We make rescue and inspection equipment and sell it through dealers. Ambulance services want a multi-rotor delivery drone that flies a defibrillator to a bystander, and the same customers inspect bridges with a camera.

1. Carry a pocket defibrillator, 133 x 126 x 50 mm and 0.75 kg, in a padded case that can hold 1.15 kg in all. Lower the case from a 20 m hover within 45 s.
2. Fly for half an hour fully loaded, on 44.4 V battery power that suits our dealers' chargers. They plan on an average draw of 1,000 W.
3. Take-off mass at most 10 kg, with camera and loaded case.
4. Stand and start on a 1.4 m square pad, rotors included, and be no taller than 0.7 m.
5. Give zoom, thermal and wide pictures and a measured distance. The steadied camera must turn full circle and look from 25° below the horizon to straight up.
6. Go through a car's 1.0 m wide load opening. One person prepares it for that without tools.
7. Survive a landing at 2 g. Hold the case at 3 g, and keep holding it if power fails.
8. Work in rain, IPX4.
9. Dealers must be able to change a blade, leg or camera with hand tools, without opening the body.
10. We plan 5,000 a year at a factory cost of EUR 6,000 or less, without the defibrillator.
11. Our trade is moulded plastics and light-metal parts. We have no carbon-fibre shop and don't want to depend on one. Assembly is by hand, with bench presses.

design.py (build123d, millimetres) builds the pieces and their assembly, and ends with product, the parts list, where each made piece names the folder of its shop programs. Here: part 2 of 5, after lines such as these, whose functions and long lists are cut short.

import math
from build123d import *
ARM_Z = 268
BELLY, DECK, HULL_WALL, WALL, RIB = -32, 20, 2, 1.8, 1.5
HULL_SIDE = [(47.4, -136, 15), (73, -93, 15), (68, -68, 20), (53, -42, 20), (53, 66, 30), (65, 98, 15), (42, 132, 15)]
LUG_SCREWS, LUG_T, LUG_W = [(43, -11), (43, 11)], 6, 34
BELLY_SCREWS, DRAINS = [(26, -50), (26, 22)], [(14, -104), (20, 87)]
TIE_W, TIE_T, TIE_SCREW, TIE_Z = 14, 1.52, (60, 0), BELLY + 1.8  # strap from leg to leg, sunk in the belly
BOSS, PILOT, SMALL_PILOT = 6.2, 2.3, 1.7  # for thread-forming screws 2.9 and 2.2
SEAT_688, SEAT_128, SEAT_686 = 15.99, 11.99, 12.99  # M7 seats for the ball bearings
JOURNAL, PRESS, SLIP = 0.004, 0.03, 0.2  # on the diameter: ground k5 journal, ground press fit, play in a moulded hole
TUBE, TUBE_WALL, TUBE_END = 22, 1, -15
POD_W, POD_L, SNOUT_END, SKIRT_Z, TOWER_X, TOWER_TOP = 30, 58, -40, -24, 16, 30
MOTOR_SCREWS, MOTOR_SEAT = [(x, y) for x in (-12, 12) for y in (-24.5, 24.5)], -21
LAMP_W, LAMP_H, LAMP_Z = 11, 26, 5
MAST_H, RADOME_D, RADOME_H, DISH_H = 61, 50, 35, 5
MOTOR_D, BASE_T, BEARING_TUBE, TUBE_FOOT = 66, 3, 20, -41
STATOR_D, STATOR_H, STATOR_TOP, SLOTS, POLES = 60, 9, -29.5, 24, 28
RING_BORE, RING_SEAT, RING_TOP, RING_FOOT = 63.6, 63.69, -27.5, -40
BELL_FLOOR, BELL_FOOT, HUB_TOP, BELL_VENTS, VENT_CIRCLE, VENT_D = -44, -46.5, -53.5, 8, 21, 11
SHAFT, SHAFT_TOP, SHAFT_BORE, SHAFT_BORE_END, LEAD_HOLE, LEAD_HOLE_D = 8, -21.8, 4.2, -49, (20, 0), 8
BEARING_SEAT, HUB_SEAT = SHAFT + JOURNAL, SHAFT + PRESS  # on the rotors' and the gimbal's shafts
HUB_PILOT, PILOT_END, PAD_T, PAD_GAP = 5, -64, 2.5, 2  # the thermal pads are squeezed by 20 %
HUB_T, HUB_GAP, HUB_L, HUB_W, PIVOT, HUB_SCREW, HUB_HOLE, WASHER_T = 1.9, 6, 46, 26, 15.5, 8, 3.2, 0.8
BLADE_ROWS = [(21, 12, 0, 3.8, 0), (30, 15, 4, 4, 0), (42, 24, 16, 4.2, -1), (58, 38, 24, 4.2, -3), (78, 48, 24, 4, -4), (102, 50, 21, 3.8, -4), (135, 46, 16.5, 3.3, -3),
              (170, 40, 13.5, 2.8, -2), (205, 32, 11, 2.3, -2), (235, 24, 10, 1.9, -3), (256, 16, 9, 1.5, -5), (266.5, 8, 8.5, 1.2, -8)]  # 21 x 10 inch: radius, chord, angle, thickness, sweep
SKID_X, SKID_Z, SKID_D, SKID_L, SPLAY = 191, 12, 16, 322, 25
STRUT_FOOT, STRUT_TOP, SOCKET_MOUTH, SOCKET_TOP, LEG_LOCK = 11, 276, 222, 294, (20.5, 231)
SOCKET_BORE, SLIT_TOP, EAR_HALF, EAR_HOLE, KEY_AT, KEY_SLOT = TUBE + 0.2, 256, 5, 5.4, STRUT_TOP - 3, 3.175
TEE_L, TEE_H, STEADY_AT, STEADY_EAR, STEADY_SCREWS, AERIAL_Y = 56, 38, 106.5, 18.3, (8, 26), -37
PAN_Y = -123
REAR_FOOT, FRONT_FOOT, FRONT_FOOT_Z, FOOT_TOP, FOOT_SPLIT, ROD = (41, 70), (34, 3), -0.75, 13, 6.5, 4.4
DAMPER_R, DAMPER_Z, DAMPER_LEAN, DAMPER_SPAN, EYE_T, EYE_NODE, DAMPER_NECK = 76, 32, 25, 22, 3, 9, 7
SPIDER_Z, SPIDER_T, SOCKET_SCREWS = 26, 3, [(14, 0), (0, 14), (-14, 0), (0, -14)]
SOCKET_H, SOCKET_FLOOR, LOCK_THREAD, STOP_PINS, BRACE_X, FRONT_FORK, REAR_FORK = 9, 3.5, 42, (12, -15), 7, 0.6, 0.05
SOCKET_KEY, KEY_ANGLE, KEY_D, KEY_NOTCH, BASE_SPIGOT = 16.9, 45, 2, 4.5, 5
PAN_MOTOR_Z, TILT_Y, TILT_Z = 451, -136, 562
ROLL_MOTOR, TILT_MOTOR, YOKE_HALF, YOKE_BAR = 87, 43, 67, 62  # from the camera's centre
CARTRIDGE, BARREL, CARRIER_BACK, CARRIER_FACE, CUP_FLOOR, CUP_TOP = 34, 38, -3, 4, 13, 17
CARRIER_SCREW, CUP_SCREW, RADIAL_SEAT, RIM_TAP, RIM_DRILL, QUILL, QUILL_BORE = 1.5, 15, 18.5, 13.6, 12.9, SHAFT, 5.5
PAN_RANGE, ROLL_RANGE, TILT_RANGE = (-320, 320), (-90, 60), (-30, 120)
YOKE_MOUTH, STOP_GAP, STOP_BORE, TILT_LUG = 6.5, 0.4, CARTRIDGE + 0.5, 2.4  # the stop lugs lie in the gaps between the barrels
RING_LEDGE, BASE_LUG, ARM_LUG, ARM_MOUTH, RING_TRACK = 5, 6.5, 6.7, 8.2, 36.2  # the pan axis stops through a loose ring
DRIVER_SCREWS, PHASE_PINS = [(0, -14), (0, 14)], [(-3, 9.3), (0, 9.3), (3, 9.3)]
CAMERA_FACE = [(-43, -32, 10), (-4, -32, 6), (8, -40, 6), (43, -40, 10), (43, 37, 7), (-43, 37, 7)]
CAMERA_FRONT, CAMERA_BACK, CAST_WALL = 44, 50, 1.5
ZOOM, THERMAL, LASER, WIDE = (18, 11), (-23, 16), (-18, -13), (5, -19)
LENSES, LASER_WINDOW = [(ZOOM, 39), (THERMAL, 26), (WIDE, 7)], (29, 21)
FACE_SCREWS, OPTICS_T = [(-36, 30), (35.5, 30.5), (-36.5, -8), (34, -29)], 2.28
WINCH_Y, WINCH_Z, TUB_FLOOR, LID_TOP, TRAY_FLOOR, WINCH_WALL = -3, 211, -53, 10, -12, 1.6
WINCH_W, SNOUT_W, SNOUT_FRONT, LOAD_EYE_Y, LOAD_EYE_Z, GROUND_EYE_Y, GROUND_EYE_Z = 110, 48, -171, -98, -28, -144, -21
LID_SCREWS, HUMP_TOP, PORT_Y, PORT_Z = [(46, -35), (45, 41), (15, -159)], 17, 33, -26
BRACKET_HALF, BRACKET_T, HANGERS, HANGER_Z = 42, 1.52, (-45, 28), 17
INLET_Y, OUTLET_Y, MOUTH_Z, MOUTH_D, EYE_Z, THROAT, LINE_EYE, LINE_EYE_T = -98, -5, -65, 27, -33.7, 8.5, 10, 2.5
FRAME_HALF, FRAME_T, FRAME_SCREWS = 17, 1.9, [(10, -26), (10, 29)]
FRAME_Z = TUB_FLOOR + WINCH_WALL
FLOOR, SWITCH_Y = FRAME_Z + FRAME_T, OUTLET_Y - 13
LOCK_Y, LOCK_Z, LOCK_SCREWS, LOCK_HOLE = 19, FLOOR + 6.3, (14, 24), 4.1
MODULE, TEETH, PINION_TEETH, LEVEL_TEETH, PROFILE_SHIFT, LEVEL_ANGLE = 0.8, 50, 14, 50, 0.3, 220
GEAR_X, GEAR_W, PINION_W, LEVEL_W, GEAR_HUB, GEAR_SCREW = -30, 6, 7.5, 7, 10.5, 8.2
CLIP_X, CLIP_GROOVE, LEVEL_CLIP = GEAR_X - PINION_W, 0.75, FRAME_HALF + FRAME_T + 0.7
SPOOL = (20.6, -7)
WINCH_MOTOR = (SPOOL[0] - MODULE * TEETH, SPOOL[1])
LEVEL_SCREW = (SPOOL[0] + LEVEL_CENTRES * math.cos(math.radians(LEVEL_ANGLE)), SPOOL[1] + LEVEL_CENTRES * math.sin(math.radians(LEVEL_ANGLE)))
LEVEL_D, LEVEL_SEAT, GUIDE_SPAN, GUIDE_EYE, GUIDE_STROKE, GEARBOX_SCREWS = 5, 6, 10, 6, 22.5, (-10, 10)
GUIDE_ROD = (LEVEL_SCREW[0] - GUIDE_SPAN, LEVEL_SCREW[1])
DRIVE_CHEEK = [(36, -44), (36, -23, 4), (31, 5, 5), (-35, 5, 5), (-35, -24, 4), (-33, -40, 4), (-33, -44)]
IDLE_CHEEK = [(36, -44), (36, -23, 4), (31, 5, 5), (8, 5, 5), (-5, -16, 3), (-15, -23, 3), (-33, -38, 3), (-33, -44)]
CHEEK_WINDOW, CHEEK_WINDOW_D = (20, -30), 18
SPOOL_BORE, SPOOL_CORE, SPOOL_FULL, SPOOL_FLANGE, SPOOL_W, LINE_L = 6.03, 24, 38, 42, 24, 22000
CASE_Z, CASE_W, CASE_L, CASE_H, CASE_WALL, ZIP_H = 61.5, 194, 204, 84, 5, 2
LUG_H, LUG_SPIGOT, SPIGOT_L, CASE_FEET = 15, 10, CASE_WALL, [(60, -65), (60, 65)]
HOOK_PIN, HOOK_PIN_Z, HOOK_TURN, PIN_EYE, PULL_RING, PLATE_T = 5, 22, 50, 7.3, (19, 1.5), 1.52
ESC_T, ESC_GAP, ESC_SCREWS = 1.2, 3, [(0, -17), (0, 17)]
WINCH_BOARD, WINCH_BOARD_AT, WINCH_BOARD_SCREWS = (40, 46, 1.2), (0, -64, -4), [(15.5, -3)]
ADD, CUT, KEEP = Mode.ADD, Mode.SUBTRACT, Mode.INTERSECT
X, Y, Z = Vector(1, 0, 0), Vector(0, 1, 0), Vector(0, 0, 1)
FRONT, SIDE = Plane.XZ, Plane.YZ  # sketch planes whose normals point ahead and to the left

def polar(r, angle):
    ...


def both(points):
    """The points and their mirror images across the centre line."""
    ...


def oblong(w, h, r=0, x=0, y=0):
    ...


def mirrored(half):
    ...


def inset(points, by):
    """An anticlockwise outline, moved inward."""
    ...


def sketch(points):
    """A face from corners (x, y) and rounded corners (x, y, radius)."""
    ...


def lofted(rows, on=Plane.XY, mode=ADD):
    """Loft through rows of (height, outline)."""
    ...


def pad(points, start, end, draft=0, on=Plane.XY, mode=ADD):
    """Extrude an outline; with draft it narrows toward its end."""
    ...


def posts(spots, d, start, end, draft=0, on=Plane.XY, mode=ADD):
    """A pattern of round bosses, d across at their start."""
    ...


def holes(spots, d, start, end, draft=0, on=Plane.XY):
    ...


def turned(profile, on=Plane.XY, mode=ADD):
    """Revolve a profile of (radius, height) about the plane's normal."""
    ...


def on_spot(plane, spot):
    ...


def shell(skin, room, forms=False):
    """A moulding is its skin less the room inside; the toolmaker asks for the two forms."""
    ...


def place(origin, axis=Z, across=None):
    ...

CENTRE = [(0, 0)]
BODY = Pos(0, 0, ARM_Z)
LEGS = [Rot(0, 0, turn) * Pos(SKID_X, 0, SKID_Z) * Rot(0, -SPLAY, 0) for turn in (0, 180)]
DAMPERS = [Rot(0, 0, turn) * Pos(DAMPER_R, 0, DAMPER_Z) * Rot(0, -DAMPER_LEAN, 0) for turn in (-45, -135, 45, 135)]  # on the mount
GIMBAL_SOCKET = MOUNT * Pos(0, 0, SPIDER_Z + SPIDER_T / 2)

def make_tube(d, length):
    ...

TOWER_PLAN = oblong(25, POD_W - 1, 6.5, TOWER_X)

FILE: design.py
def make_lamp_lens(forms=False):
    with BuildPart() as skin:
        pad(oblong(LAMP_W + 2, LAMP_H + 2, 1), -4, -2.3, 1)
        lofted([(-2.3, oblong(LAMP_W, LAMP_H, 2)), (0.4, oblong(LAMP_W - 0.1, LAMP_H - 0.1, 2)), (1.8, oblong(LAMP_W - 3, LAMP_H - 3, 1.5))])
    with BuildPart() as room:
        pad(oblong(LAMP_W - 2.6, LAMP_H - 2.6, 1), -4.5, 0.3, 3)
    return shell(skin, room, forms)


def make_mast(forms=False):
    waist, tip = oblong(21.5, 25, 6, TOWER_X + 1), oblong(16, 20, 5, TOWER_X)
    with BuildPart() as skin:
        lofted([(0, TOWER_PLAN), (2.5, inset(TOWER_PLAN, 0.15)), (12, waist), (MAST_H - 1.5, tip), (MAST_H, inset(tip, 1.5))])
    with BuildPart() as room:
        lofted([(-1, inset(TOWER_PLAN, 1.4)), (2.5, inset(TOWER_PLAN, 1.58)), (12, inset(waist, 1.45)), (MAST_H - 1.5, inset(tip, 1.45))])
    return shell(skin, room, forms)


def make_antenna_dish(forms=False):
    with BuildPart() as skin:
        turned([(0, 0), (18, 0), (RADOME_D / 2 - 0.1, DISH_H - 2), (RADOME_D / 2, DISH_H), (23.45, DISH_H), (23.25, DISH_H + 2), (0, DISH_H + 2)])
    with BuildPart() as room:
        turned([(0, 2), (18, 2), (21.8, 3.8), (22, DISH_H + 3), (0, DISH_H + 3)])
        pad(inset(TOWER_PLAN, 1.45), -1, 2, on=Plane((-TOWER_X, 0, 0)))
    return shell(skin, room, forms)


def make_radome(forms=False):
    with BuildPart() as skin:
        turned([(0, 0), (RADOME_D / 2, 0), (21.5, RADOME_H, 3), (0, RADOME_H)])
    with BuildPart() as room:
        turned([(0, -1), (RADOME_D / 2 - 1.4, -1), (20.15, RADOME_H - 1.5, 1.5), (0, RADOME_H - 1.5)])
    return shell(skin, room, forms)


# ---- Rotor drive

BASE_PROFILE = [(32.5, SKIRT_Z), (32.5, SKIRT_Z - BASE_T), (11.5, SKIRT_Z - BASE_T), (11.5, STATOR_TOP), (BEARING_TUBE / 2, STATOR_TOP), (BEARING_TUBE / 2, TUBE_FOOT + 0.4), (9.6, TUBE_FOOT)]
BASE_SEATS = [(8.3, TUBE_FOOT), (SEAT_688 / 2, TUBE_FOOT + 0.3), (SEAT_688 / 2, TUBE_FOOT + 5), (7, TUBE_FOOT + 5), (7, SKIRT_Z - 5), (SEAT_688 / 2, SKIRT_Z - 5), (SEAT_688 / 2, SKIRT_Z - 0.3), (8.3, SKIRT_Z)]


def make_motor_base():
    """Carries the stator on its tube, and two 688 bearings inside it."""
    under = SKIRT_Z - BASE_T
    with BuildPart() as base:
        turned(BASE_PROFILE + BASE_SEATS)
        holes(MOTOR_SCREWS, 3, SKIRT_Z, under)
        holes(ESC_SCREWS, 2, SKIRT_Z, under)
        holes([LEAD_HOLE], LEAD_HOLE_D, SKIRT_Z, under)
    return base.part


def make_rotor_ring():
    with BuildPart() as ring:
        posts(CENTRE, MOTOR_D, RING_FOOT, RING_TOP)
        holes(CENTRE, RING_BORE, RING_FOOT, RING_TOP)
    return ring.part


VENTS = [polar(VENT_CIRCLE, 360 / BELL_VENTS * (k + 0.5)) for k in range(BELL_VENTS)]
HUB_SCREWS = [(0, HUB_SCREW), (0, -HUB_SCREW)]
BELL_PROFILE = [(11, HUB_TOP), (11.5, HUB_TOP + 0.5), (11.5, BELL_FOOT), (31.5, BELL_FOOT), (MOTOR_D / 2, BELL_FOOT + 1.5), (MOTOR_D / 2, RING_FOOT),
                (RING_SEAT / 2, RING_FOOT), (RING_SEAT / 2, RING_FOOT + 1.5), (31.5, RING_FOOT + 1.8)]


def make_motor_bell():
    with BuildPart() as bell:
        turned([(SHAFT / 2, HUB_TOP), *BELL_PROFILE, (30.7, RING_FOOT + 1.8), (30.7, BELL_FLOOR), (SHAFT / 2, BELL_FLOOR)])
        holes(VENTS, VENT_D, BELL_FOOT, BELL_FLOOR)
        holes(HUB_SCREWS, 3, HUB_TOP, BELL_FLOOR)
    return bell.part


PILOT_PROFILE = [(HUB_PILOT / 2 - 0.4, PILOT_END), (HUB_PILOT / 2 - 0.015, PILOT_END + 0.6), (HUB_PILOT / 2 - 0.015, HUB_TOP + 0.5)]  # centres both hub plates
SHAFT_PROFILE = [(3.6, HUB_TOP + 0.5), (HUB_SEAT / 2, HUB_TOP + 1.2), (HUB_SEAT / 2, BELL_FLOOR), (5, BELL_FLOOR), (5, TUBE_FOOT), (BEARING_SEAT / 2, TUBE_FOOT), (BEARING_SEAT / 2, SKIRT_Z),
                 (3, SKIRT_Z), (3, SKIRT_Z + CLIP_GROOVE), (BEARING_SEAT / 2, SKIRT_Z + CLIP_GROOVE), (BEARING_SEAT / 2, SHAFT_TOP - 0.3), (3.7, SHAFT_TOP)]  # groove for a DIN 6799 clip 6


def make_motor_shaft():
    with BuildPart() as shaft:
        turned([(0, PILOT_END), *PILOT_PROFILE, *SHAFT_PROFILE, (SHAFT_BORE / 2, SHAFT_TOP), (SHAFT_BORE / 2, SHAFT_BORE_END), (0, SHAFT_BORE_END - 0.3 * SHAFT_BORE)])
    return shaft.part


HUB_OUTLINE = mirrored([(4, -HUB_W / 2, 6), (HUB_L / 2, -6, 6), (HUB_L / 2, 6, 6), (4, HUB_W / 2, 6)])
HUB_HOLES = both([(PIVOT, 0)]) + HUB_SCREWS


def make_hub_plate():
    with BuildPart() as plate:
        pad(HUB_OUTLINE, 0, HUB_T)
        holes(HUB_HOLES, HUB_HOLE, 0, HUB_T)
        holes(CENTRE, HUB_PILOT, 0, HUB_T)
    return plate.part


def blade_point(row, hand, along, side):
    """A point of the aerofoil: along runs from the leading edge (0) to the trailing edge (1); side is 1 on the back, -1 on the face."""
    radius, chord, angle, thick, sweep = row
    camber = 0.006 * angle * chord * along * (1 - along)
    half = 0.4 + (thick - 0.8) * 1.3 * math.sqrt(along) * (1 - along)
    y, z = polar(chord * (0.5 - along), angle)
    return Vector(radius - PIVOT, hand * (y + sweep), z + camber + side * half)


def make_blade(hand):
    """hand is 1 for a rotor that turns anticlockwise from above."""
    root = HUB_GAP / 2 - WASHER_T
    stations = (0.012, 0.06, 0.18, 0.38, 0.62, 0.84, 0.99)
    sections = []
    for row in BLADE_ROWS:
        nose, tail = blade_point(row, hand, 0, 0), blade_point(row, hand, 1, 0)
        back, face = ([blade_point(row, hand, s, side) for s in stations] for side in (1, -1))
        sections.append(Face(Wire([Edge.make_line(nose, back[0]), Edge.make_spline(back, parameters=list(range(7))), Edge.make_line(back[-1], tail),
                                   Edge.make_line(tail, face[-1]), Edge.make_spline(face[::-1], parameters=list(range(7))), Edge.make_line(face[0], nose)])))
    with BuildPart() as blade:
        loft(sections)
        turned([(0, -root), (8.8, -root), (9, 0), (8.8, root), (0, root)])
        turned([(0, -root), (2.62, -root), (2.58, 0), (2.62, root), (0, root)], mode=CUT)
    return blade.part


def make_blade_ccw():
    return make_blade(1)


def make_blade_cw():
    return make_blade(-1)


# ---- Legs

STRUT_ON_BODY = Plane(BODY.inverse() * LEGS[0])
COLLAR = Plane(STRUT_ON_BODY.location * FRONT.location)


def socket_core(mode=ADD, reach=1):
    """The bore, and the slit that lets the collar close on the strut."""
    turned([(0, SOCKET_MOUTH - reach), (10.85 + reach / 60, SOCKET_MOUTH - reach), (9.7, SOCKET_TOP - 2.5, 2), (0, SOCKET_TOP - 2.5)], STRUT_ON_BODY, mode)
    pad(oblong(20, 1.5, 0, 18), SLIT_TOP, SOCKET_MOUTH - reach, -0.6, STRUT_ON_BODY, mode)


def make_leg_socket(as_cast=False):
    """A landing presses the flange against the hull's cross frames and pulls on the tie under the knee: 350 N each at 2 g."""
    side = HULL_SIDE[3][0]
    with BuildPart() as socket:
        turned([(0, SOCKET_MOUTH - 0.7), (15, SOCKET_MOUTH), (15.5, SOCKET_MOUTH + 2), (15.5, 238), (13.2, 240), (13.2, 258), (14, 259), (14, SOCKET_TOP - 0.8, 3), (0, SOCKET_TOP)], STRUT_ON_BODY)
        for way in (1, -1):
            pad(oblong(25, LUG_T, 1, 50.5), 0, way * LUG_W / 2, 1, FRONT)
            pad([(side - 0.33, -6), (side + 2, -6, 1), (side + 2, 10, 1), (side - 0.33, 10), (side, 0)], 0, way * (LUG_W / 2 + 2), 0.5, FRONT)  # flange
            pad([(side + 1.5, 0), (side + 1.5, TIE_Z), (72, TIE_Z), (60, 0)], 0, way * 4, 0.5, FRONT)  # knee
            pad(oblong(14, 12, 2, LEG_LOCK[0] - 1.5, LEG_LOCK[1]), 0, way * EAR_HALF, 2, COLLAR)
        socket_core(CUT)
        if not as_cast:
            holes(CENTRE, SOCKET_BORE, SOCKET_MOUTH - 1, STRUT_TOP, on=STRUT_ON_BODY)
            holes(CENTRE, SOCKET_BORE, STRUT_TOP, STRUT_TOP + 2, 59, STRUT_ON_BODY)  # the drill's point stops the strut
            holes(LUG_SCREWS, 3.2, -LUG_T, LUG_T)
            holes([TIE_SCREW], 4, TIE_Z, TIE_Z + 10)
            holes([TIE_SCREW], 3.3, TIE_Z, TIE_Z + 12)
            holes([LEG_LOCK], EAR_HOLE, -EAR_HALF, EAR_HALF, on=COLLAR)
            holes([(0, KEY_AT)], 2.98, -15, 15, on=COLLAR)
    return socket.part


def make_strut():
    """The slot in its end goes over the socket's cross pin, which keeps the skid fore and aft."""
    with BuildPart() as strut:
        posts(CENTRE, TUBE, STRUT_FOOT, STRUT_TOP)
        holes(CENTRE, TUBE - 2 * TUBE_WALL, STRUT_FOOT, STRUT_TOP)
        pad(oblong(KEY_SLOT, 2 * TUBE), KEY_AT - 2, STRUT_TOP, mode=CUT)
    return strut.part


TIE_OUTLINE, TIE_HOLE = oblong(2 * TIE_SCREW[0] + TIE_W, TIE_W, 5), 4.1


def make_leg_tie():
    with BuildPart() as tie:
        pad(TIE_OUTLINE, 0, TIE_T)
        holes(both([TIE_SCREW]), TIE_HOLE, 0, TIE_T)
    return tie.part


def make_skid():
    return make_tube(SKID_D, SKID_L)


def tee_core(way, mode=ADD, reach=2):
    """The strut's socket (way 0), or one half of the skid's bore."""
    if way:
        posts(CENTRE, SKID_D + 0.14, 0, way * (TEE_L / 2 + reach), -0.5, FRONT, mode)
    else:
        posts(CENTRE, TUBE + 0.14, STRUT_FOOT, TEE_H + reach, -0.5, mode=mode)
        posts(CENTRE, TUBE - 1.6, STRUT_FOOT, 1.5, 18, mode=mode)


def make_tee():
    with BuildPart() as tee:
        turned([(0, -TEE_L / 2 - 1), (10, -TEE_L / 2), (10.6, -10), (10.6, 10), (10, TEE_L / 2), (0, TEE_L / 2 + 1)], FRONT)
        turned([(0, 0), (9.5, 0), (13.4, STRUT_FOOT - 1, 4), (13.2, TEE_H), (0, TEE_H + 1)])
        for way in (0, 1, -1):
            tee_core(way, CUT)
    return tee.part


def make_foot(forms=False):
    with BuildPart() as skin:
        turned([(0, -20), (10, -20), (SKID_Z, -13), (SKID_Z, -6), (11.5, 4.5, 6), (0, 4.5)])
    with BuildPart() as room:
        posts(CENTRE, SKID_D - 0.8, -21, 0)
    return shell(skin, room, forms)


LEVEL = Plane.XY.rotated((0, SPLAY, 0))  # the horizontal, seen from a leg


def make_case_steady(forms=False):
    """A slit collar on the strut, with a wing that the case is drawn up against."""
    wing = [(0, -13), (0, 13), (-51, 44, 4), (-63, 44, 4), (-63, -44, 4), (-51, -44, 4)]
    with BuildPart() as skin:
        pad(wing, -10, 50, 0.8)
        split(bisect_by=LEVEL.offset(11), keep=Keep.BOTTOM)
        posts(CENTRE, 30.5, -12, 38, 0.8)
        pad(oblong(12, 10, 1.5, 16), -12, 33, 0.6)
        pad(oblong(37, 3.2, 0, -31.5), 0, 34, 1)  # gusset
        split(bisect_by=LEVEL, keep=Keep.TOP)
    with BuildPart() as room:
        pad(inset(wing, 2), -10, 50, 0.8)
        split(bisect_by=LEVEL.offset(9), keep=Keep.BOTTOM)
        holes(CENTRE, 28, -12, 38, -0.8)
        pad(oblong(1.6, 92, 0, -54.5), 20, 50, -0.8, mode=CUT)  # rib over the pad
        posts(CENTRE, TUBE - 1.6, 38, -12, -0.8)
        pad(oblong(18, 1.6, 0, 17), 39, -12, -0.5)
        if not forms:
            posts(CENTRE, TUBE, 38, -12)
            posts([(STEADY_EAR, z) for z in STEADY_SCREWS], 3.2, -6, 6, on=FRONT)
    return shell(skin, room, forms)


# ---- Camera mount

def rods(lines):
    """Round bars with a ball at each node."""
    with Locations(*sorted({node for line in lines for node in line})):
        Sphere(ROD / 2 + 1)
    for start, end in lines:
        posts(CENTRE, ROD, 1, (Vector(end) - Vector(start)).length - 1, on=Plane(start, z_dir=Vector(end) - Vector(start)))


def damper_eye(seat, as_cast):
    turned([(0, -EYE_T / 2), (7, -EYE_T / 2), (8, 0), (7, EYE_T / 2), (0, EYE_T / 2)], Plane(seat))
    if not as_cast:
        holes(CENTRE, DAMPER_NECK, -EYE_T, EYE_T, on=Plane(seat))


HORNS = [seat * Pos(0, 0, DAMPER_SPAN) for seat in DAMPERS]
HORN_X, _, HORN_Z = (HORNS[2] * Pos(-EYE_NODE, 0)).position  # where a horn's eye meets its cross bar


def stop_pins(way):
    """Pins at the cross bar's ends, which stop the spider's upward bounce."""
    for reach in STOP_PINS:
        posts(both([(HORN_X, way * HORN_X)]), 4, HORN_Z, HORN_Z + reach, 2)


KNEE_Z, SPIDER_SEAM, SILL_L = (FOOT_SPLIT + FOOT_TOP) / 2, SPIDER_Z - 1.3, math.dist(FRONT_FOOT, REAR_FOOT)
FRONT_LEG = [(*FRONT_FOOT, KNEE_Z), (34, -3, KNEE_Z), (30, 3 - HORN_X, HORN_Z), (30, -HORN_X, HORN_Z)]
REAR_LEG = [(*REAR_FOOT, KNEE_Z), (41, 65.5, KNEE_Z), (26, HORN_X + 3, HORN_Z), (26, HORN_X, HORN_Z)]
SPIDER_BARS = [((knee.X * 0.33, knee.Y * 0.33, SPIDER_SEAM), tuple(knee)) for knee in ((seat * Pos(-EYE_NODE, 0)).position for seat in DAMPERS)]


def make_mount_sill():
    with BuildPart() as sill:
        posts(CENTRE, ROD, 0, SILL_L, on=SIDE.shift_origin((0, 0, FOOT_SPLIT / 2)))
        for x, foot in ((0, FRONT_FOOT_Z), (SILL_L, 0)):
            turned([(0, foot), (3.7, foot), (3.8, FOOT_SPLIT / 2), (3.7, FOOT_SPLIT), (0, FOOT_SPLIT)], Plane((x, 0, 0)))
            holes([(x, 0)], 3.2, FOOT_SPLIT, foot, -0.5)
    return sill.part


def make_trestle(way, leg, foot, fork, horns, as_cast):
    """A cross bar with two damper eyes, on two legs from which braces fork part of the way up; way is -1 at the front."""
    root = Vector(leg[1]) * (1 - fork) + Vector(leg[2]) * fork
    section = [(0, -3.8, 1), (1.9, -2.2, 1), (2.3, 0), (1.9, 2.2, 1), (0, 3.8, 1), (-1.9, 2.2, 1), (-2.3, 0), (-1.9, -2.2, 1)]
    with BuildPart() as trestle:
        rods([[(side * HORN_X, way * HORN_X, HORN_Z) for side in (1, -1)]])
        for side in (1, -1):
            lofted([(-y, [(side * x + p[0] * k, z + p[1] * k, *p[2:]) for p in section]) for (x, y, z), k in zip(leg, (0.7, 1, 1, 0.58))], FRONT)
            brace = zip((root.X, BRACE_X, BRACE_X), (root, *leg[2:]), (0.72, 0.72, 0.55))
            lofted([(-y, [(side * x + p[0] * k, z + p[1] * k, *p[2:]) for p in section]) for x, (_, y, z), k in brace], FRONT)
        for end in (FOOT_SPLIT, FOOT_TOP):
            posts(both([foot]), 7.6, KNEE_Z, end, 3)
        stop_pins(way)
        for horn in horns:
            damper_eye(horn, as_cast)
        if not as_cast:
            holes(both([foot]), 3.2, 0, FOOT_TOP)
    return trestle.part


def make_front_trestle(as_cast=False):
    return make_trestle(-1, FRONT_LEG, FRONT_FOOT, FRONT_FORK, HORNS[:2], as_cast)


def make_rear_trestle(as_cast=False):
    return make_trestle(1, REAR_LEG, REAR_FOOT, REAR_FORK, HORNS[2:], as_cast)


def make_spider(as_cast=False):
    with BuildPart() as spider:
        rods(SPIDER_BARS)
        turned([(9, SPIDER_Z - SPIDER_T), (22, SPIDER_Z - SPIDER_T), (22.3, SPIDER_SEAM), (22, SPIDER_Z + SPIDER_T / 2), (9, SPIDER_Z + SPIDER_T / 2), (8.6, SPIDER_SEAM)])
        for seat in DAMPERS:
            damper_eye(seat, as_cast)
        if not as_cast:
            holes(SOCKET_SCREWS, 2.7, SPIDER_Z - SPIDER_T, SPIDER_Z + SPIDER_T)
    return spider.part


def make_damper():
    neck, lip = DAMPER_NECK / 2, EYE_T / 2
    half = [(2, -lip - 2.5), (4, -lip - 2.5), (5.6, -lip - 1.2), (5.6, -lip), (neck, -lip), (neck, lip), (5.6, lip), (5.2, lip + 2.2), (7.6, lip + 6, 4)]
    with BuildPart() as damper:
        turned(half + [(p[0], DAMPER_SPAN - p[1], *p[2:]) for p in reversed(half)])
    return damper.part


SOCKET_PROFILE = [(21, 0), (21.5, 0.5), (21.5, 2.5), (20.2, 2.5), (20.2, 4.5), (LOCK_THREAD / 2, 4.5), (LOCK_THREAD / 2, SOCKET_H - 0.6), (20.4, SOCKET_H)]


def make_gimbal_socket():
    with BuildPart() as socket:
        turned([(10, 0), *SOCKET_PROFILE, (18, SOCKET_H), (18, SOCKET_FLOOR), (10, SOCKET_FLOOR)])
        holes(SOCKET_SCREWS, 2.5, 0, SOCKET_FLOOR)
        holes([polar(SOCKET_KEY, KEY_ANGLE)], KEY_D - 0.02, 0, SOCKET_FLOOR)
    return socket.part


def make_lock_ring():
    with BuildPart() as ring:
        turned([(LOCK_THREAD / 2, 4), (22.5, 4), (23, 4.5), (23, 12), (22, 13), (19.2, 13), (19.2, SOCKET_H + 2), (21.2, SOCKET_H + 2), (21.2, SOCKET_H), (LOCK_THREAD / 2, SOCKET_H)])
    return ring.part


PAN_BASE_FOOT = GIMBAL_SOCKET.position.Z + SOCKET_H - PAN_MOTOR_Z
PAN_BASE_END = PAN_BASE_FOOT - BASE_SPIGOT
PAN_BASE_PROFILE = [(17.6, PAN_BASE_END), (17.95, PAN_BASE_END + 0.4), (17.95, PAN_BASE_FOOT), (20.2, PAN_BASE_FOOT), (20.2, PAN_BASE_FOOT + 2), (RADIAL_SEAT, PAN_BASE_FOOT + 2),
                    (RADIAL_SEAT, 3.6), (BARREL / 2, 4.3), (BARREL / 2, BASE_LUG)]
PAN_BASE_BORE = [(RING_TRACK / 2, BASE_LUG), (RING_TRACK / 2, RING_LEDGE), (STOP_BORE / 2, RING_LEDGE), (STOP_BORE / 2, 4.3), (CARTRIDGE / 2 + 0.02, CARRIER_FACE), (CARTRIDGE / 2 + 0.02, PAN_BASE_END)]
PAN_LUG = RING_TRACK / 2 * math.sin(math.radians((360 - PAN_RANGE[1]) / 4))  # half width of both lugs and of the ring's dog


def make_pan_base():
    with BuildPart() as base:
        turned(PAN_BASE_PROFILE + PAN_BASE_BORE)
        pad(mirrored([(20, -20), (20, 20), (PAN_LUG, 20), (PAN_LUG, 0)]), RING_LEDGE, BASE_LUG, mode=CUT)  # leaves the stop lug
        pad(oblong(6, KEY_D + 0.05, 0, SOCKET_KEY), PAN_BASE_END, PAN_BASE_END + KEY_NOTCH, on=Plane.XY.rotated((0, 0, KEY_ANGLE)), mode=CUT)
        holes([(0, CARRIER_SCREW)], 2.2, -20, 20, on=SIDE)
    return base.part


STOP_RING_FOOT, STOP_RING_TOP = RING_LEDGE, ARM_MOUTH - 0.35


def make_stop_ring():
    """After 160 degrees the arm's lug takes the dog along, and after 160 more the dog meets the base's lug"""
    with BuildPart() as ring:
        posts(CENTRE, RING_TRACK - 0.3, STOP_RING_FOOT, STOP_RING_TOP)
        stop_lug(Plane.XY.rotated((0, 0, 180)), -PAN_LUG, PAN_LUG, BARREL, STOP_RING_FOOT, STOP_RING_TOP)
        holes(CENTRE, CARTRIDGE + 0.25, STOP_RING_FOOT, STOP_RING_TOP)
    return ring.part


# ---- Gimbal

def radial_taps(height):
    """Two M2 holes in a cartridge's rim, for the screws through the half shells."""
    for side in (1, -1):
        holes([(0, height)], 2, side * 18, side * RIM_TAP, on=SIDE)
        holes([(0, height)], 1.6, side * 18, side * RIM_DRILL, on=SIDE)


CARRIER_PROFILE = [(16.7, CARRIER_BACK), (CARTRIDGE / 2, CARRIER_BACK + 0.3), (CARTRIDGE / 2, CARRIER_FACE), (8.3, CARRIER_FACE), (8.3, 6), (7.5, 6), (7.5, 11.7), (7.2, 12)]
CARRIER_SEATS = [(SEAT_128 / 2, 12), (SEAT_128 / 2, 8.5), (5.5, 8.5), (5.5, 5), (SEAT_128 / 2, 5), (SEAT_128 / 2, 1.5), (11.5, 1.5), (11.5, CARRIER_BACK)]


def make_stator_carrier():
    with BuildPart() as carrier:
        turned(CARRIER_PROFILE + CARRIER_SEATS)
        radial_taps(CARRIER_SCREW)
        holes(DRIVER_SCREWS, 2, CARRIER_BACK, CARRIER_FACE)
        holes(PHASE_PINS, 1.3, 1.5, CARRIER_FACE)
    return carrier.part


def make_rotor_cup():
    with BuildPart() as cup:
        turned([(16, 4.5), (CARTRIDGE / 2, 4.5), (CARTRIDGE / 2, CUP_TOP - 0.3), (16.7, CUP_TOP), (QUILL / 2, CUP_TOP), (QUILL / 2, CUP_FLOOR), (16, CUP_FLOOR)])
        radial_taps(CUP_SCREW)
    return cup.part


QUILL_PROFILE = [(3.7, -2.5), (BEARING_SEAT / 2, -2.2), (BEARING_SEAT / 2, 12), (4.6, 12), (4.6, CUP_FLOOR), (HUB_SEAT / 2, CUP_FLOOR), (HUB_SEAT / 2, CUP_TOP - 0.5), (3.7, CUP_TOP)]
QUILL_MOUTHS = [(QUILL_BORE / 2 + 0.5, CUP_TOP), (QUILL_BORE / 2, CUP_TOP - 1), (QUILL_BORE / 2, -1.5), (QUILL_BORE / 2 + 0.5, -2.5)]  # flared for the wires


def make_hollow_shaft():
    with BuildPart() as shaft:
        turned(QUILL_PROFILE + QUILL_MOUTHS)
    return shaft.part


TRUNNION_PROFILE = [(16.7, -1), (CARTRIDGE / 2, -0.7), (CARTRIDGE / 2, CARRIER_FACE), (4.6, CARRIER_FACE), (4.6, 12), (QUILL / 2, 12), (QUILL / 2, 15.7), (3.7, 16)]


def make_tilt_trunnion():
    with BuildPart() as trunnion:
        turned([(0, -1), *TRUNNION_PROFILE, (0, 16)])
        radial_taps(CARRIER_SCREW)
    return trunnion.part


def make_idler_housing():
    with BuildPart() as housing:
        turned([(SEAT_128 / 2, 12), (CARTRIDGE / 2, 12), (CARTRIDGE / 2, CUP_TOP), (5.5, CUP_TOP), (5.5, 15.5), (SEAT_128 / 2, 15.5)])
        radial_taps(CUP_SCREW)
    return housing.part


def barrel(on, mouth, end):
    """The round housing over a cartridge, open at its mouth."""
    way = math.copysign(1, end - mouth)
    turned([(0, mouth - way * 1.2), (BARREL / 2, mouth), (BARREL / 2, end - way * 1.2, 3), (0, end)], on)


def barrel_room(on, mouth, end):
    way = math.copysign(1, end - mouth)
    turned([(0, mouth - 2.5 * way), (CARTRIDGE / 2 + 0.03, mouth - 2.5 * way), (CARTRIDGE / 2 + 0.03, end - way * (CAST_WALL + 1.2), 1.2), (0, end - way * CAST_WALL)], on)


def stop_lug(on, left, right, high, start, end):
    """A strip of a barrel that stands on past its mouth; the barrel's room hollows it."""
    with BuildSketch(on.offset(start), mode=Mode.PRIVATE) as lug:
        Circle(BARREL / 2)
        add(sketch([(left, 0), (right, 0), (right, high), (left, high)]), mode=KEEP)
    extrude(lug.sketch, amount=end - start, dir=on.z_dir)


ROLL_LUG = STOP_BORE / 2 * math.sin(math.radians((90 - ROLL_RANGE[1]) / 2))
TILT_EDGES = [way * d / 2 * math.cos(math.radians(abs(turn)) + math.asin(2 * TILT_LUG / d)) for way, d, turn in zip((-1, 1), (STOP_BORE, BARREL), TILT_RANGE)]  # of the camera's lug, along y


def radial_seat(spots, way, on):
    holes(spots, 4.6, way * RADIAL_SEAT, way * 21, -10, on)


ARM_BACK, ARM_UP = TILT_Y + ROLL_MOTOR - PAN_Y, TILT_Z - PAN_MOTOR_Z
ARM_SCREWS = [(0, CUP_SCREW), (ARM_BACK - CARRIER_SCREW, ARM_UP)]


def make_pan_arm(side, forms=False):
    """Half of the cranked arm, about the pan motor's face."""
    head = Plane((0, ARM_BACK, ARM_UP), Z, -Y)
    hub = Plane((0, 0, 0), -Y, Z)
    crank = [(12, 9), (26, 9, 6), (ARM_BACK + 17, 51, 8), (ARM_BACK + 17, ARM_UP - 12), (ARM_BACK + 1, ARM_UP - 12), (ARM_BACK + 1, 61, 6), (21, 23.5, 6), (12, 23.5)]
    with BuildPart() as skin:
        lofted([(0, crank), (side * 8.5, inset(crank, 0.4)), (side * 10, inset(crank, 1.8))], SIDE)
        barrel(hub, ARM_MOUTH, 25.5)
        barrel(head, CARRIER_FACE, -19)
        stop_lug(Plane((0, 0, 0), -Y * side, Z), *sorted((0, -side * BARREL)), PAN_LUG, ARM_LUG, ARM_MOUTH + 0.5)
        if side > 0:
            stop_lug(Plane(head.origin, -Z, -Y), -BARREL, 0, ROLL_LUG, CARRIER_FACE - 0.5, YOKE_MOUTH - STOP_GAP)
        split(bisect_by=SIDE, keep=Keep.TOP if side > 0 else Keep.BOTTOM)
        radial_seat(ARM_SCREWS, side, SIDE)
    with BuildPart() as room:
        pad(inset(crank, CAST_WALL), -side, side * 8.3, 4, SIDE)
        barrel_room(hub, ARM_MOUTH, 25.5)
        barrel_room(head, CARRIER_FACE, -19)
        posts(CENTRE, RING_TRACK, RING_LEDGE, ARM_MOUTH - 0.15)
        posts(CENTRE, STOP_BORE, CARRIER_FACE + 0.2, YOKE_MOUTH, on=head)
        if not forms:
            posts(ARM_SCREWS, 2.2, 0, side * 21, on=SIDE)
    return shell(skin, room, forms)


def make_pan_arm_left(forms=False):
    return make_pan_arm(1, forms)


def make_pan_arm_right(forms=False):
    return make_pan_arm(-1, forms)


YOKE_SCREWS = both([(TILT_MOTOR + CUP_SCREW, 0)]) + [(0, ROLL_MOTOR - CUP_SCREW)]

def make_yoke_half(forms=False):
    """Upper or lower half of the roll yoke, about the camera's centre."""
    outside = [(YOKE_HALF - 2, 10), (YOKE_HALF - 2, 60, 8), (44, YOKE_BAR + 16, 8)]
    inside = [(38, YOKE_BAR + 2, 5), (51, 52, 5), (51, 10)]
    plan = mirrored(outside) + [(-p[0], *p[1:]) for p in reversed(inside)] + inside
    hubs = [(Plane((0, 0, 0), -Z, X * side), TILT_MOTOR + YOKE_MOUTH, YOKE_HALF + 1) for side in (1, -1)] + [(Plane((0, 0, 0), -Z, Y), ROLL_MOTOR - YOKE_MOUTH, YOKE_BAR - 0.5)]
    with BuildPart() as skin:
        lofted([(0, plan), (10, inset(plan, 0.4)), (12, inset(plan, 2.2))])
        for hub in hubs:
            barrel(*hub)
        for side in (1, -1):
            stop_lug(Plane((side * TILT_MOTOR, 0, 0), Y * side, X * side), -BARREL, BARREL, TILT_LUG, CARRIER_FACE + STOP_GAP, YOKE_MOUTH + 0.5)
        stop_lug(Plane((0, ROLL_MOTOR, 0), X, -Y), 0, BARREL, ROLL_LUG, CARRIER_FACE + STOP_GAP, YOKE_MOUTH + 0.5)
        split(bisect_by=Plane.XY, keep=Keep.TOP)
        radial_seat(YOKE_SCREWS, 1, Plane.XY)
    with BuildPart() as room:
        pad(inset(plan, CAST_WALL), -1, 10.2, 4)
        for hub in hubs:
            barrel_room(*hub)
        if not forms:
            posts(YOKE_SCREWS, 2.2, 0, 21)
    return shell(skin, room, forms)


CAMERA_SCREWS = both([(TILT_MOTOR + CARRIER_SCREW, 0)])


def camera_collars(way):
    edge = TILT_MOTOR + CARRIER_FACE
    turned([(0, -edge - 1.2), (BARREL / 2, -edge), (BARREL / 2, edge), (0, edge + 1.2)], Plane((0, 0, 0), Y * way, X))
    split(bisect_by=FRONT, keep=Keep.TOP if way > 0 else Keep.BOTTOM)
    holes(CAMERA_SCREWS, 4.3, way * RADIAL_SEAT, way * CAMERA_BACK, -1, FRONT)


def camera_seats(way, forms):
    posts(CENTRE, CARTRIDGE + 0.06, -50, 50, on=Plane((0, 0, 0), Y * way, X))
    if not forms:
        posts(CAMERA_SCREWS, 2.2, 0, way * 21, on=FRONT)


def optics_windows(start, end, on, play=SLIP):
    for spot, d in LENSES:
        holes([spot], d + play, start, end, on=on)
    pad(oblong(*(v + play for v in LASER_WINDOW), 2, *LASER), start, end, on=on, mode=CUT)


def make_camera_front(forms=False):
    inside = CAMERA_FRONT - CAST_WALL
    with BuildPart() as skin:
        lofted([(0, CAMERA_FACE), (CAMERA_FRONT - 2, inset(CAMERA_FACE, 0.8)), (CAMERA_FRONT, inset(CAMERA_FACE, 2.2))], FRONT)
        camera_collars(1)
        for side in (1, -1):
            stop_lug(SIDE, TILT_EDGES[0], 0, BARREL, side * (TILT_MOTOR + 3), side * (TILT_MOTOR + YOKE_MOUTH - STOP_GAP))
        turned([(0, 40), (22.8, 40), (22.4, CAMERA_FRONT + 7), (21.1, CAMERA_FRONT + 7), (19.55, CAMERA_FRONT), (0, CAMERA_FRONT)], on_spot(FRONT, ZOOM))  # lens hood
        optics_windows(CAMERA_FRONT, inside, FRONT)
    with BuildPart() as room:
        lofted([(-1, inset(CAMERA_FACE, 1.4)), (inside, inset(CAMERA_FACE, 2.5))], FRONT)
        camera_seats(1, forms)
        for side in (1, -1):
            gap = side * (TILT_MOTOR + CARRIER_FACE + 0.2), side * (TILT_MOTOR + YOKE_MOUTH)
            posts(CENTRE, STOP_BORE, *gap, on=SIDE)
            pad(oblong(BARREL, 2 * BARREL, 0, TILT_EDGES[1] + BARREL / 2), *gap, on=SIDE)
        if not forms:
            posts(FACE_SCREWS, 2.2, inside, CAMERA_FRONT, on=FRONT)
    return shell(skin, room, forms)


def make_camera_back(forms=False):
    tail = [(x, min(z + 3, 31), r) for x, z, r in inset(CAMERA_FACE, 0.8)]
    rows = [(0, CAMERA_FACE), (-22, inset(CAMERA_FACE, 0.55)), (-30, tail), (-CAMERA_BACK + 3, inset(tail, 0.4))]
    with BuildPart() as skin:
        lofted(rows + [(-CAMERA_BACK, inset(tail, 3.2))], FRONT)
        camera_collars(-1)
        for x in range(-24, 25, 6):
            pad(oblong(2, 36, 0, x), -CAMERA_BACK, -CAMERA_BACK - 2, 6, FRONT)  # cooling ribs
    with BuildPart() as room:
        lofted([(y + 0.6, inset(plan, CAST_WALL)) for y, plan in rows] + [(CAST_WALL - CAMERA_BACK, inset(tail, 3.9))], FRONT)
        camera_seats(-1, forms)
    return shell(skin, room, forms)


OPTICS_OUTLINE = inset(CAMERA_FACE, 2.7)


def make_optics_plate():
    with BuildPart() as plate:
        pad(OPTICS_OUTLINE, 0, OPTICS_T)
        optics_windows(0, OPTICS_T, Plane.XY, 0.3)
        holes(FACE_SCREWS, 2, 0, OPTICS_T)
    return plate.part


# ---- Winch

def winch_plan(by=0):
    return inset(mirrored([(SNOUT_W / 2, SNOUT_FRONT, 9), (SNOUT_W / 2, -55, 6), (WINCH_W / 2, -55, 13), (WINCH_W / 2, 54, 13)]), by)


def window_frame(way):
    pad(oblong(36, 1.6, 0.5, 0, SNOUT_FRONT), 0, way * 5.9, 0.6)


def winch_openings(way):
    """Halves of the front window and of the cable inlet."""
    pad(oblong(30.2, 8, 0, 0, SNOUT_FRONT), way * 4.05, -way, -0.6)
    posts([(INLET_Y, 0)], 6.4, -SNOUT_W / 2 - 1, -SNOUT_W / 2 + 4, on=SIDE)


TUB_RIM, TUB_FOOT = 109.6, 86
TUB_SLOPE = (TUB_RIM - TUB_FOOT) / 2 / (-10 - TUB_FLOOR)
PORT = place((-TUB_RIM / 2 - TUB_SLOPE * (PORT_Z + 6), PORT_Y, PORT_Z), (-1, 0, -TUB_SLOPE), Y)


def make_winch_tub(forms=False):
    rim, foot, wall = oblong(TUB_RIM, 108.6, 12.8, 0, -0.5), oblong(TUB_FOOT, TUB_FOOT, 12, 0, 5), WINCH_WALL
    board_posts = [(x, y + WINCH_BOARD_AT[1]) for x, y in both(WINCH_BOARD_SCREWS)]
    with BuildPart() as skin:
        lofted([(0, winch_plan()), (-6, winch_plan(0.2))])
        lofted([(-6, rim), (TUB_FLOOR + 4, foot), (TUB_FLOOR, inset(foot, 4))])
        lofted([(-6, oblong(SNOUT_W - 0.4, 130, 8.8, 0, SNOUT_FRONT + 65.2)), (TRAY_FLOOR, oblong(SNOUT_W - 6, 124.4, 6, 0, SNOUT_FRONT + 65.2))])
        posts([(0, LOAD_EYE_Y)], 36, TRAY_FLOOR, LOAD_EYE_Z, 20)
        posts([(0, GROUND_EYE_Y)], 31, TRAY_FLOOR, GROUND_EYE_Z, 8)
        holes([(0, LOAD_EYE_Y)], 16 + SLIP, LOAD_EYE_Z, LOAD_EYE_Z + wall)
        holes([(0, GROUND_EYE_Y)], 21 + SLIP, GROUND_EYE_Z, GROUND_EYE_Z + wall)
        window_frame(-1)
        posts([(0, OUTLET_Y)], 34, TUB_FLOOR, TUB_FLOOR - 1.2, 55)
        holes([(0, OUTLET_Y)], MOUTH_D + 2 * SLIP, TUB_FLOOR - 1.2, FRAME_Z)
        pad(oblong(5, 6, 0, -50.2, PORT_Y), PORT_Z + 5, TUB_FLOOR, -0.6, mode=CUT)  # service port
        holes(both(FRAME_SCREWS), 3.4, TUB_FLOOR, FRAME_Z)
        holes([(0, y) for y in LOCK_SCREWS], 2.4, TUB_FLOOR, FRAME_Z)
        for x in range(-16, 17, 4):  # the U of vent slots in the front wall
            pad(oblong(1.6, 11, 0, x, -46), -17 if abs(x) > 10 else -36, TUB_FLOOR, -0.6, mode=CUT)
    with BuildPart() as room:
        lofted([(1, winch_plan(wall - 0.03)), (-5.7, winch_plan(wall + 0.2))])
        lofted([(-5.7, inset(rim, wall)), (TUB_FLOOR + 4.8, inset(foot, 1.4)), (FRAME_Z, inset(foot, 4.6))])
        lofted([(-5.7, oblong(SNOUT_W - 3.6, 126.8, 7.2, 0, SNOUT_FRONT + 65.2)), (TRAY_FLOOR + wall, oblong(SNOUT_W - 7.4, 123, 5.3, 0, SNOUT_FRONT + 65.2))])
        posts([(0, LOAD_EYE_Y)], 33.8, TRAY_FLOOR + wall, LOAD_EYE_Z + wall, 20)
        posts([(0, GROUND_EYE_Y)], 28.2, TRAY_FLOOR + wall, GROUND_EYE_Z + wall, 8)
        holes(both(LID_SCREWS), 4.6, 1, TUB_FLOOR, -0.6)
        posts(both(LID_SCREWS[:2]), SMALL_PILOT + 0.05, 1, -14, 0.5)
        posts(both(LID_SCREWS[2:]), SMALL_PILOT + 0.05, 1, TRAY_FLOOR + wall, 0.5)
        holes(board_posts, 4.6, WINCH_BOARD_AT[2], TRAY_FLOOR, -1)
        posts(board_posts, SMALL_PILOT, WINCH_BOARD_AT[2], TRAY_FLOOR + 1.2, 0.5)
        winch_openings(-1)
    return shell(skin, room, forms)


def hanger_holes(side, reach=1):
    posts([(y, HANGER_Z) for y in HANGERS], 3.95, side * (BRACKET_HALF - 5), side * (BRACKET_HALF + reach), -0.5, SIDE)


def make_winch_lid(forms=False):
    hump = oblong(68, 76, 3, 0, 1)  # over spool and gears, inside the bracket
    with BuildPart() as skin:
        lofted([(0, winch_plan()), (6, winch_plan(0.3)), (LID_TOP, winch_plan(4))])
        pad(hump, LID_TOP, HUMP_TOP, 3)
        window_frame(1)
        for x, y in both([(BRACKET_HALF - 2.1, y) for y in HANGERS]):
            pad(oblong(4.3, 10, 1, x, y), LID_TOP - 1, HANGER_Z + 4.6, 0.6)
        holes(both(LID_SCREWS), 4.8, WINCH_WALL, LID_TOP, -1)
        holes(both(LID_SCREWS), 2.5, WINCH_WALL, 0)
    with BuildPart() as room:
        lofted([(-1, winch_plan(WINCH_WALL - 0.05)), (5.4, winch_plan(WINCH_WALL + 0.3)), (LID_TOP - WINCH_WALL, winch_plan(4.7))])
        pad(inset(hump, WINCH_WALL - 0.1), LID_TOP - WINCH_WALL, HUMP_TOP - WINCH_WALL, 3)
        holes(both(LID_SCREWS), 7.4, -1, LID_TOP, -1)
        winch_openings(1)
        for side in (1, -1):
            hanger_holes(side)
    return shell(skin, room, forms)


def make_winch_window():
    with BuildPart() as window:
        pad(oblong(31.6, 10, 1), 0, 1.2, 2)
        pad(oblong(30, 8, 1), 1.2, 2.4, 2)
    return window.part


def channel(half, t, floor, top, start, end):
    """A sheet bent to a U, inside radius one thickness, running along y."""
    way = math.copysign(1, top - floor)
    pad([(-half - t, top), (-half - t, floor, 2 * t), (half + t, floor, 2 * t), (half + t, top), (half, top), (half, floor + way * t, t), (-half, floor + way * t, t), (-half, top)], -start, -end, on=FRONT)


BRACKET_TOP, BRACKET_ENDS, BRACKET_WINDOW = ARM_Z + BELLY - WINCH_Z, (-55, 36), oblong(36, 66, 6, 0, -10)
BRACKET_SCREWS = [(x, y - WINCH_Y) for x, y in both(BELLY_SCREWS)]


def make_winch_bracket():
    with BuildPart() as bracket:
        channel(BRACKET_HALF, BRACKET_T, BRACKET_TOP, LID_TOP + 1, *BRACKET_ENDS)
        pad(BRACKET_WINDOW, BRACKET_TOP, BRACKET_TOP - BRACKET_T, mode=CUT)
        holes(BRACKET_SCREWS, 3.4, BRACKET_TOP, BRACKET_TOP - BRACKET_T)
        holes([(y, HANGER_Z) for y in HANGERS], 3.4, -50, 50, on=SIDE)
    return bracket.part


GEARBOX_HOLES = [(WINCH_MOTOR[0] + y, WINCH_MOTOR[1]) for y in GEARBOX_SCREWS]


def make_winch_frame():
    with BuildPart() as frame:
        channel(FRAME_HALF, FRAME_T, FRAME_Z, DRIVE_CHEEK[0][1], DRIVE_CHEEK[-1][0], DRIVE_CHEEK[0][0])
        pad(DRIVE_CHEEK, -FRAME_HALF, -FRAME_HALF - FRAME_T, on=SIDE)
        pad(IDLE_CHEEK, FRAME_HALF, FRAME_HALF + FRAME_T, on=SIDE)
        for spots, d, end in (([SPOOL], SEAT_686, 20), ([LEVEL_SCREW], LEVEL_SEAT, 20), ([GUIDE_ROD], 2.98, 20), ([CHEEK_WINDOW], CHEEK_WINDOW_D, 20), ([WINCH_MOTOR], 12.2, 0), (GEARBOX_HOLES, 3.4, 0)):
            holes(spots, d, -20, end, on=SIDE)
        for spots, d in (([(0, OUTLET_Y)], 14.1), (both(FRAME_SCREWS), 4.2), ([(0, y) for y in LOCK_SCREWS], 2.4)):
            holes(spots, d, FRAME_Z, FRAME_Z + FRAME_T)
    return frame.part


SPOOL_HALF = [(4, -FRAME_HALF + 0.1), (4, -SPOOL_W / 2 - 2), (SPOOL_FLANGE / 2, -SPOOL_W / 2 - 2), (SPOOL_FLANGE / 2, -SPOOL_W / 2), (SPOOL_CORE / 2, -SPOOL_W / 2)]
LINE_ANCHOR = (0, SPOOL_CORE / 2 + 1.5)


def make_spool():
    with BuildPart() as spool:
        turned([(SPOOL_BORE / 2, -FRAME_HALF + 0.1), *SPOOL_HALF, *[(r, -z) for r, z in reversed(SPOOL_HALF)], (SPOOL_BORE / 2, FRAME_HALF - 0.1)])
        holes(CENTRE, 4, 0, SPOOL_CORE, on=SIDE)  # set screw
        holes([LINE_ANCHOR], 1.5, SPOOL_W / 2, FRAME_HALF)
    return spool.part


SPOOL_JOURNAL, SHAFT_END, SPOOL_FLAT = 6 + JOURNAL, CLIP_X - 2.2, 4
SPOOL_SHAFT_PROFILE = [(2.7, SHAFT_END), (SPOOL_JOURNAL / 2, SHAFT_END + 0.3), (SPOOL_JOURNAL / 2, 22.2), (2.7, 22.5)]
SPOOL_PIN, LEVEL_PIN = GEAR_X + GEAR_W - 1, CLIP_X + LEVEL_W - 1


def clip_groove(start, way):
    """For a DIN 6799 clip 4."""
    turned(oblong(2, CLIP_GROOVE, 0, 3, start + way * CLIP_GROOVE / 2), mode=CUT)


def make_spool_shaft():
    with BuildPart() as shaft:
        turned([(0, SHAFT_END), *SPOOL_SHAFT_PROFILE, (0, 22.5)])
        clip_groove(CLIP_X, -1)
        pad(oblong(2, 8, 0, 3.5), -SPOOL_FLAT, SPOOL_FLAT, mode=CUT)
        holes([(0, SPOOL_PIN)], 1.98, -4, 4, on=SIDE)
    return shaft.part


def gear_sketch(teeth, shift=0):
    """Involute spur gear, 20 degrees, a tooth on +x; the profile shift keeps a small pinion free of undercut."""
    pitch = MODULE * teeth / 2
    base, root, tip = pitch * math.cos(math.radians(20)), pitch - (1.25 - shift) * MODULE, pitch + (1 + shift) * MODULE
    roll = lambda r: math.degrees(math.tan(math.acos(min(base / r, 1))) - math.acos(min(base / r, 1)))
    half = lambda r: math.degrees(MODULE * (math.pi / 4 - 0.04 + shift * math.tan(math.radians(20))) / pitch) + roll(pitch) - roll(r)
    edges = []
    for k in range(teeth):
        rise, fall = ([polar(r, 360 * k / teeth + side * half(r)) for r in (root, (root + tip) / 2, tip)] for side in (-1, 1))
        edges += [Edge.make_three_point_arc(*rise), Edge.make_line(rise[2], fall[2]), Edge.make_three_point_arc(*fall[::-1]), Edge.make_line(fall[0], polar(root, 360 * (k + 1) / teeth - half(root)))]
    return Face(Wire(edges))


def make_motor_gear():
    with BuildPart() as gear:
        extrude(gear_sketch(TEETH), amount=GEAR_W, dir=Z)
        posts(CENTRE, 13, GEAR_W, GEAR_HUB)
        holes(CENTRE, 33, 0, GEAR_W - 2)
        holes(CENTRE, SPOOL_BORE, 0, GEAR_HUB)
        holes([(0, GEAR_SCREW)], 3, 0, 7, on=SIDE)  # set screw
    return gear.part


def pinned_hub(shaft, foot, top, teeth):
    """Cores a moulded gear to a web, and gives it its bore and the slot for the cross pin."""
    rim = MODULE * teeth / 2 - 3.5
    turned([(7, top), (7.2, top - 3.5), (rim - 0.2, top - 3.5), (rim, top)], mode=CUT)
    holes(CENTRE, shaft + 0.1, foot, top)
    pad(oblong(10.4, 2.1), top, top - 2.2, mode=CUT)


def make_spool_gear():
    """With the level wind's pinion in one piece."""
    with BuildPart() as gear:
        extrude(gear_sketch(TEETH), amount=GEAR_W, dir=Z)
        extrude(gear_sketch(PINION_TEETH, PROFILE_SHIFT), amount=PINION_W, dir=-Z)
        pinned_hub(6, -PINION_W, GEAR_W, TEETH)
    return gear.part


def make_level_gear():
    with BuildPart() as gear:
        extrude(gear_sketch(LEVEL_TEETH, -PROFILE_SHIFT), amount=LEVEL_W, dir=Z)
        pinned_hub(LEVEL_D, 0, LEVEL_W, LEVEL_TEETH)
    return gear.part


MOUTH_BORE = [(10, MOUTH_Z), (THROAT / 2, -48), (THROAT / 2, EYE_Z - LINE_EYE_T), (LINE_EYE / 2 + 0.03, EYE_Z - LINE_EYE_T), (LINE_EYE / 2 + 0.03, EYE_Z)]
MOUTH_PROFILE = [(12.5, MOUTH_Z), (MOUTH_D / 2, MOUTH_Z + 1), (11.5, TUB_FLOOR), (MOUTH_D / 2, TUB_FLOOR), (MOUTH_D / 2, FRAME_Z), (7, FRAME_Z), (7, EYE_Z - 0.5), (6.5, EYE_Z)]
MOUTH_GROOVE = (6.7, FLOOR, FLOOR + 1.1)  # for a DIN 471 circlip 14


def make_bell_mouth():
    """Its wall carries the lock pin close to the barb. Its ceramic eye keeps the line's pull on the hook's axis."""
    r, foot, top = MOUTH_GROOVE
    with BuildPart() as mouth:
        turned(MOUTH_PROFILE + MOUTH_BORE[::-1])
        turned([(r, foot), (8, foot), (8, top), (r, top)], mode=CUT)
        holes([(0, LOCK_Z)], LOCK_HOLE, -8, 8, on=FRONT)
    return mouth.part


HOOK_TOP = WINCH_Z + MOUTH_Z - CASE_Z - CASE_H / 2  # the shoulder that docks, above the case
BARB = HOOK_TOP + LOCK_Z - MOUTH_Z + 2.7
HOOK_TIP, KNOT, HOOK_NECK = BARB + 3.8, BARB - 10, 4.2
HOOK_PROFILE = [(15, LUG_H), (14, HOOK_TOP - 1), (13, HOOK_TOP), (7.5, HOOK_TOP), (HOOK_NECK / 2, BARB - 5.4), (HOOK_NECK / 2, BARB), (4.1, BARB), (4.1, BARB + 0.8), (1.6, HOOK_TIP)]


def make_hook():
    """The line is knotted inside. The lock pin reaches 1.9 under the barb, and 0.7 of lift unloads it"""
    with BuildPart() as hook:
        turned([(8.1, LUG_H), *HOOK_PROFILE, (0.75, HOOK_TIP), (0.75, KNOT), (2, KNOT), (2, HOOK_TOP - 6), (8.1, HOOK_TOP - 6)])
        holes([(0, HOOK_PIN_Z)], HOOK_PIN + 0.1, -16, 16, on=SIDE)
    return hook.part


LUG_PROFILE = [(17.5, 0), (17, LUG_H - 1), (16, LUG_H), (8, LUG_H), (8, HOOK_PIN_Z + 5), (7, HOOK_PIN_Z + 6)]
LUG_TAP, LUG_DRILL = 12.5, 15


def make_case_lug():
    """Its spigot reaches through the lid to the load plate."""
    with BuildPart() as lug:
        turned([(0, -SPIGOT_L), (LUG_SPIGOT / 2, -SPIGOT_L), (LUG_SPIGOT / 2, 0), *LUG_PROFILE, (0, HOOK_PIN_Z + 6)])
        holes([(0, HOOK_PIN_Z)], HOOK_PIN + 0.2, -9, 9, on=SIDE)
        holes(CENTRE, 5, -SPIGOT_L, LUG_TAP)
        holes(CENTRE, 4.2, 0, LUG_DRILL)
    return lug.part


# ---- Case

CASE_PLAN = oblong(CASE_W, CASE_L, 18)


def make_case_half(lid, forms=False):
    top = CASE_H / 2
    with BuildPart() as skin:
        pad(CASE_PLAN, ZIP_H / 2, top, 1)
        fillet(skin.edges().group_by(Axis.Z)[-1], 9)
        if lid:
            holes(CENTRE, LUG_SPIGOT + 0.4, top, top - CASE_WALL, 1)
    with BuildPart() as room:
        pad(inset(CASE_PLAN, CASE_WALL), 0, top - CASE_WALL, 1)
        fillet(room.edges().group_by(Axis.Z)[-1], 4)
    return shell(skin, room, forms)


def make_case_lid(forms=False):
    return make_case_half(True, forms)


def make_case_base(forms=False):
    return make_case_half(False, forms)


LOAD_PLATE, LOAD_PLATE_HOLE = mirrored([(7, -84, 5), (15, -15, 8), (84, -7, 5), (84, 7, 5), (15, 15, 8), (7, 84, 5)]), 5.3
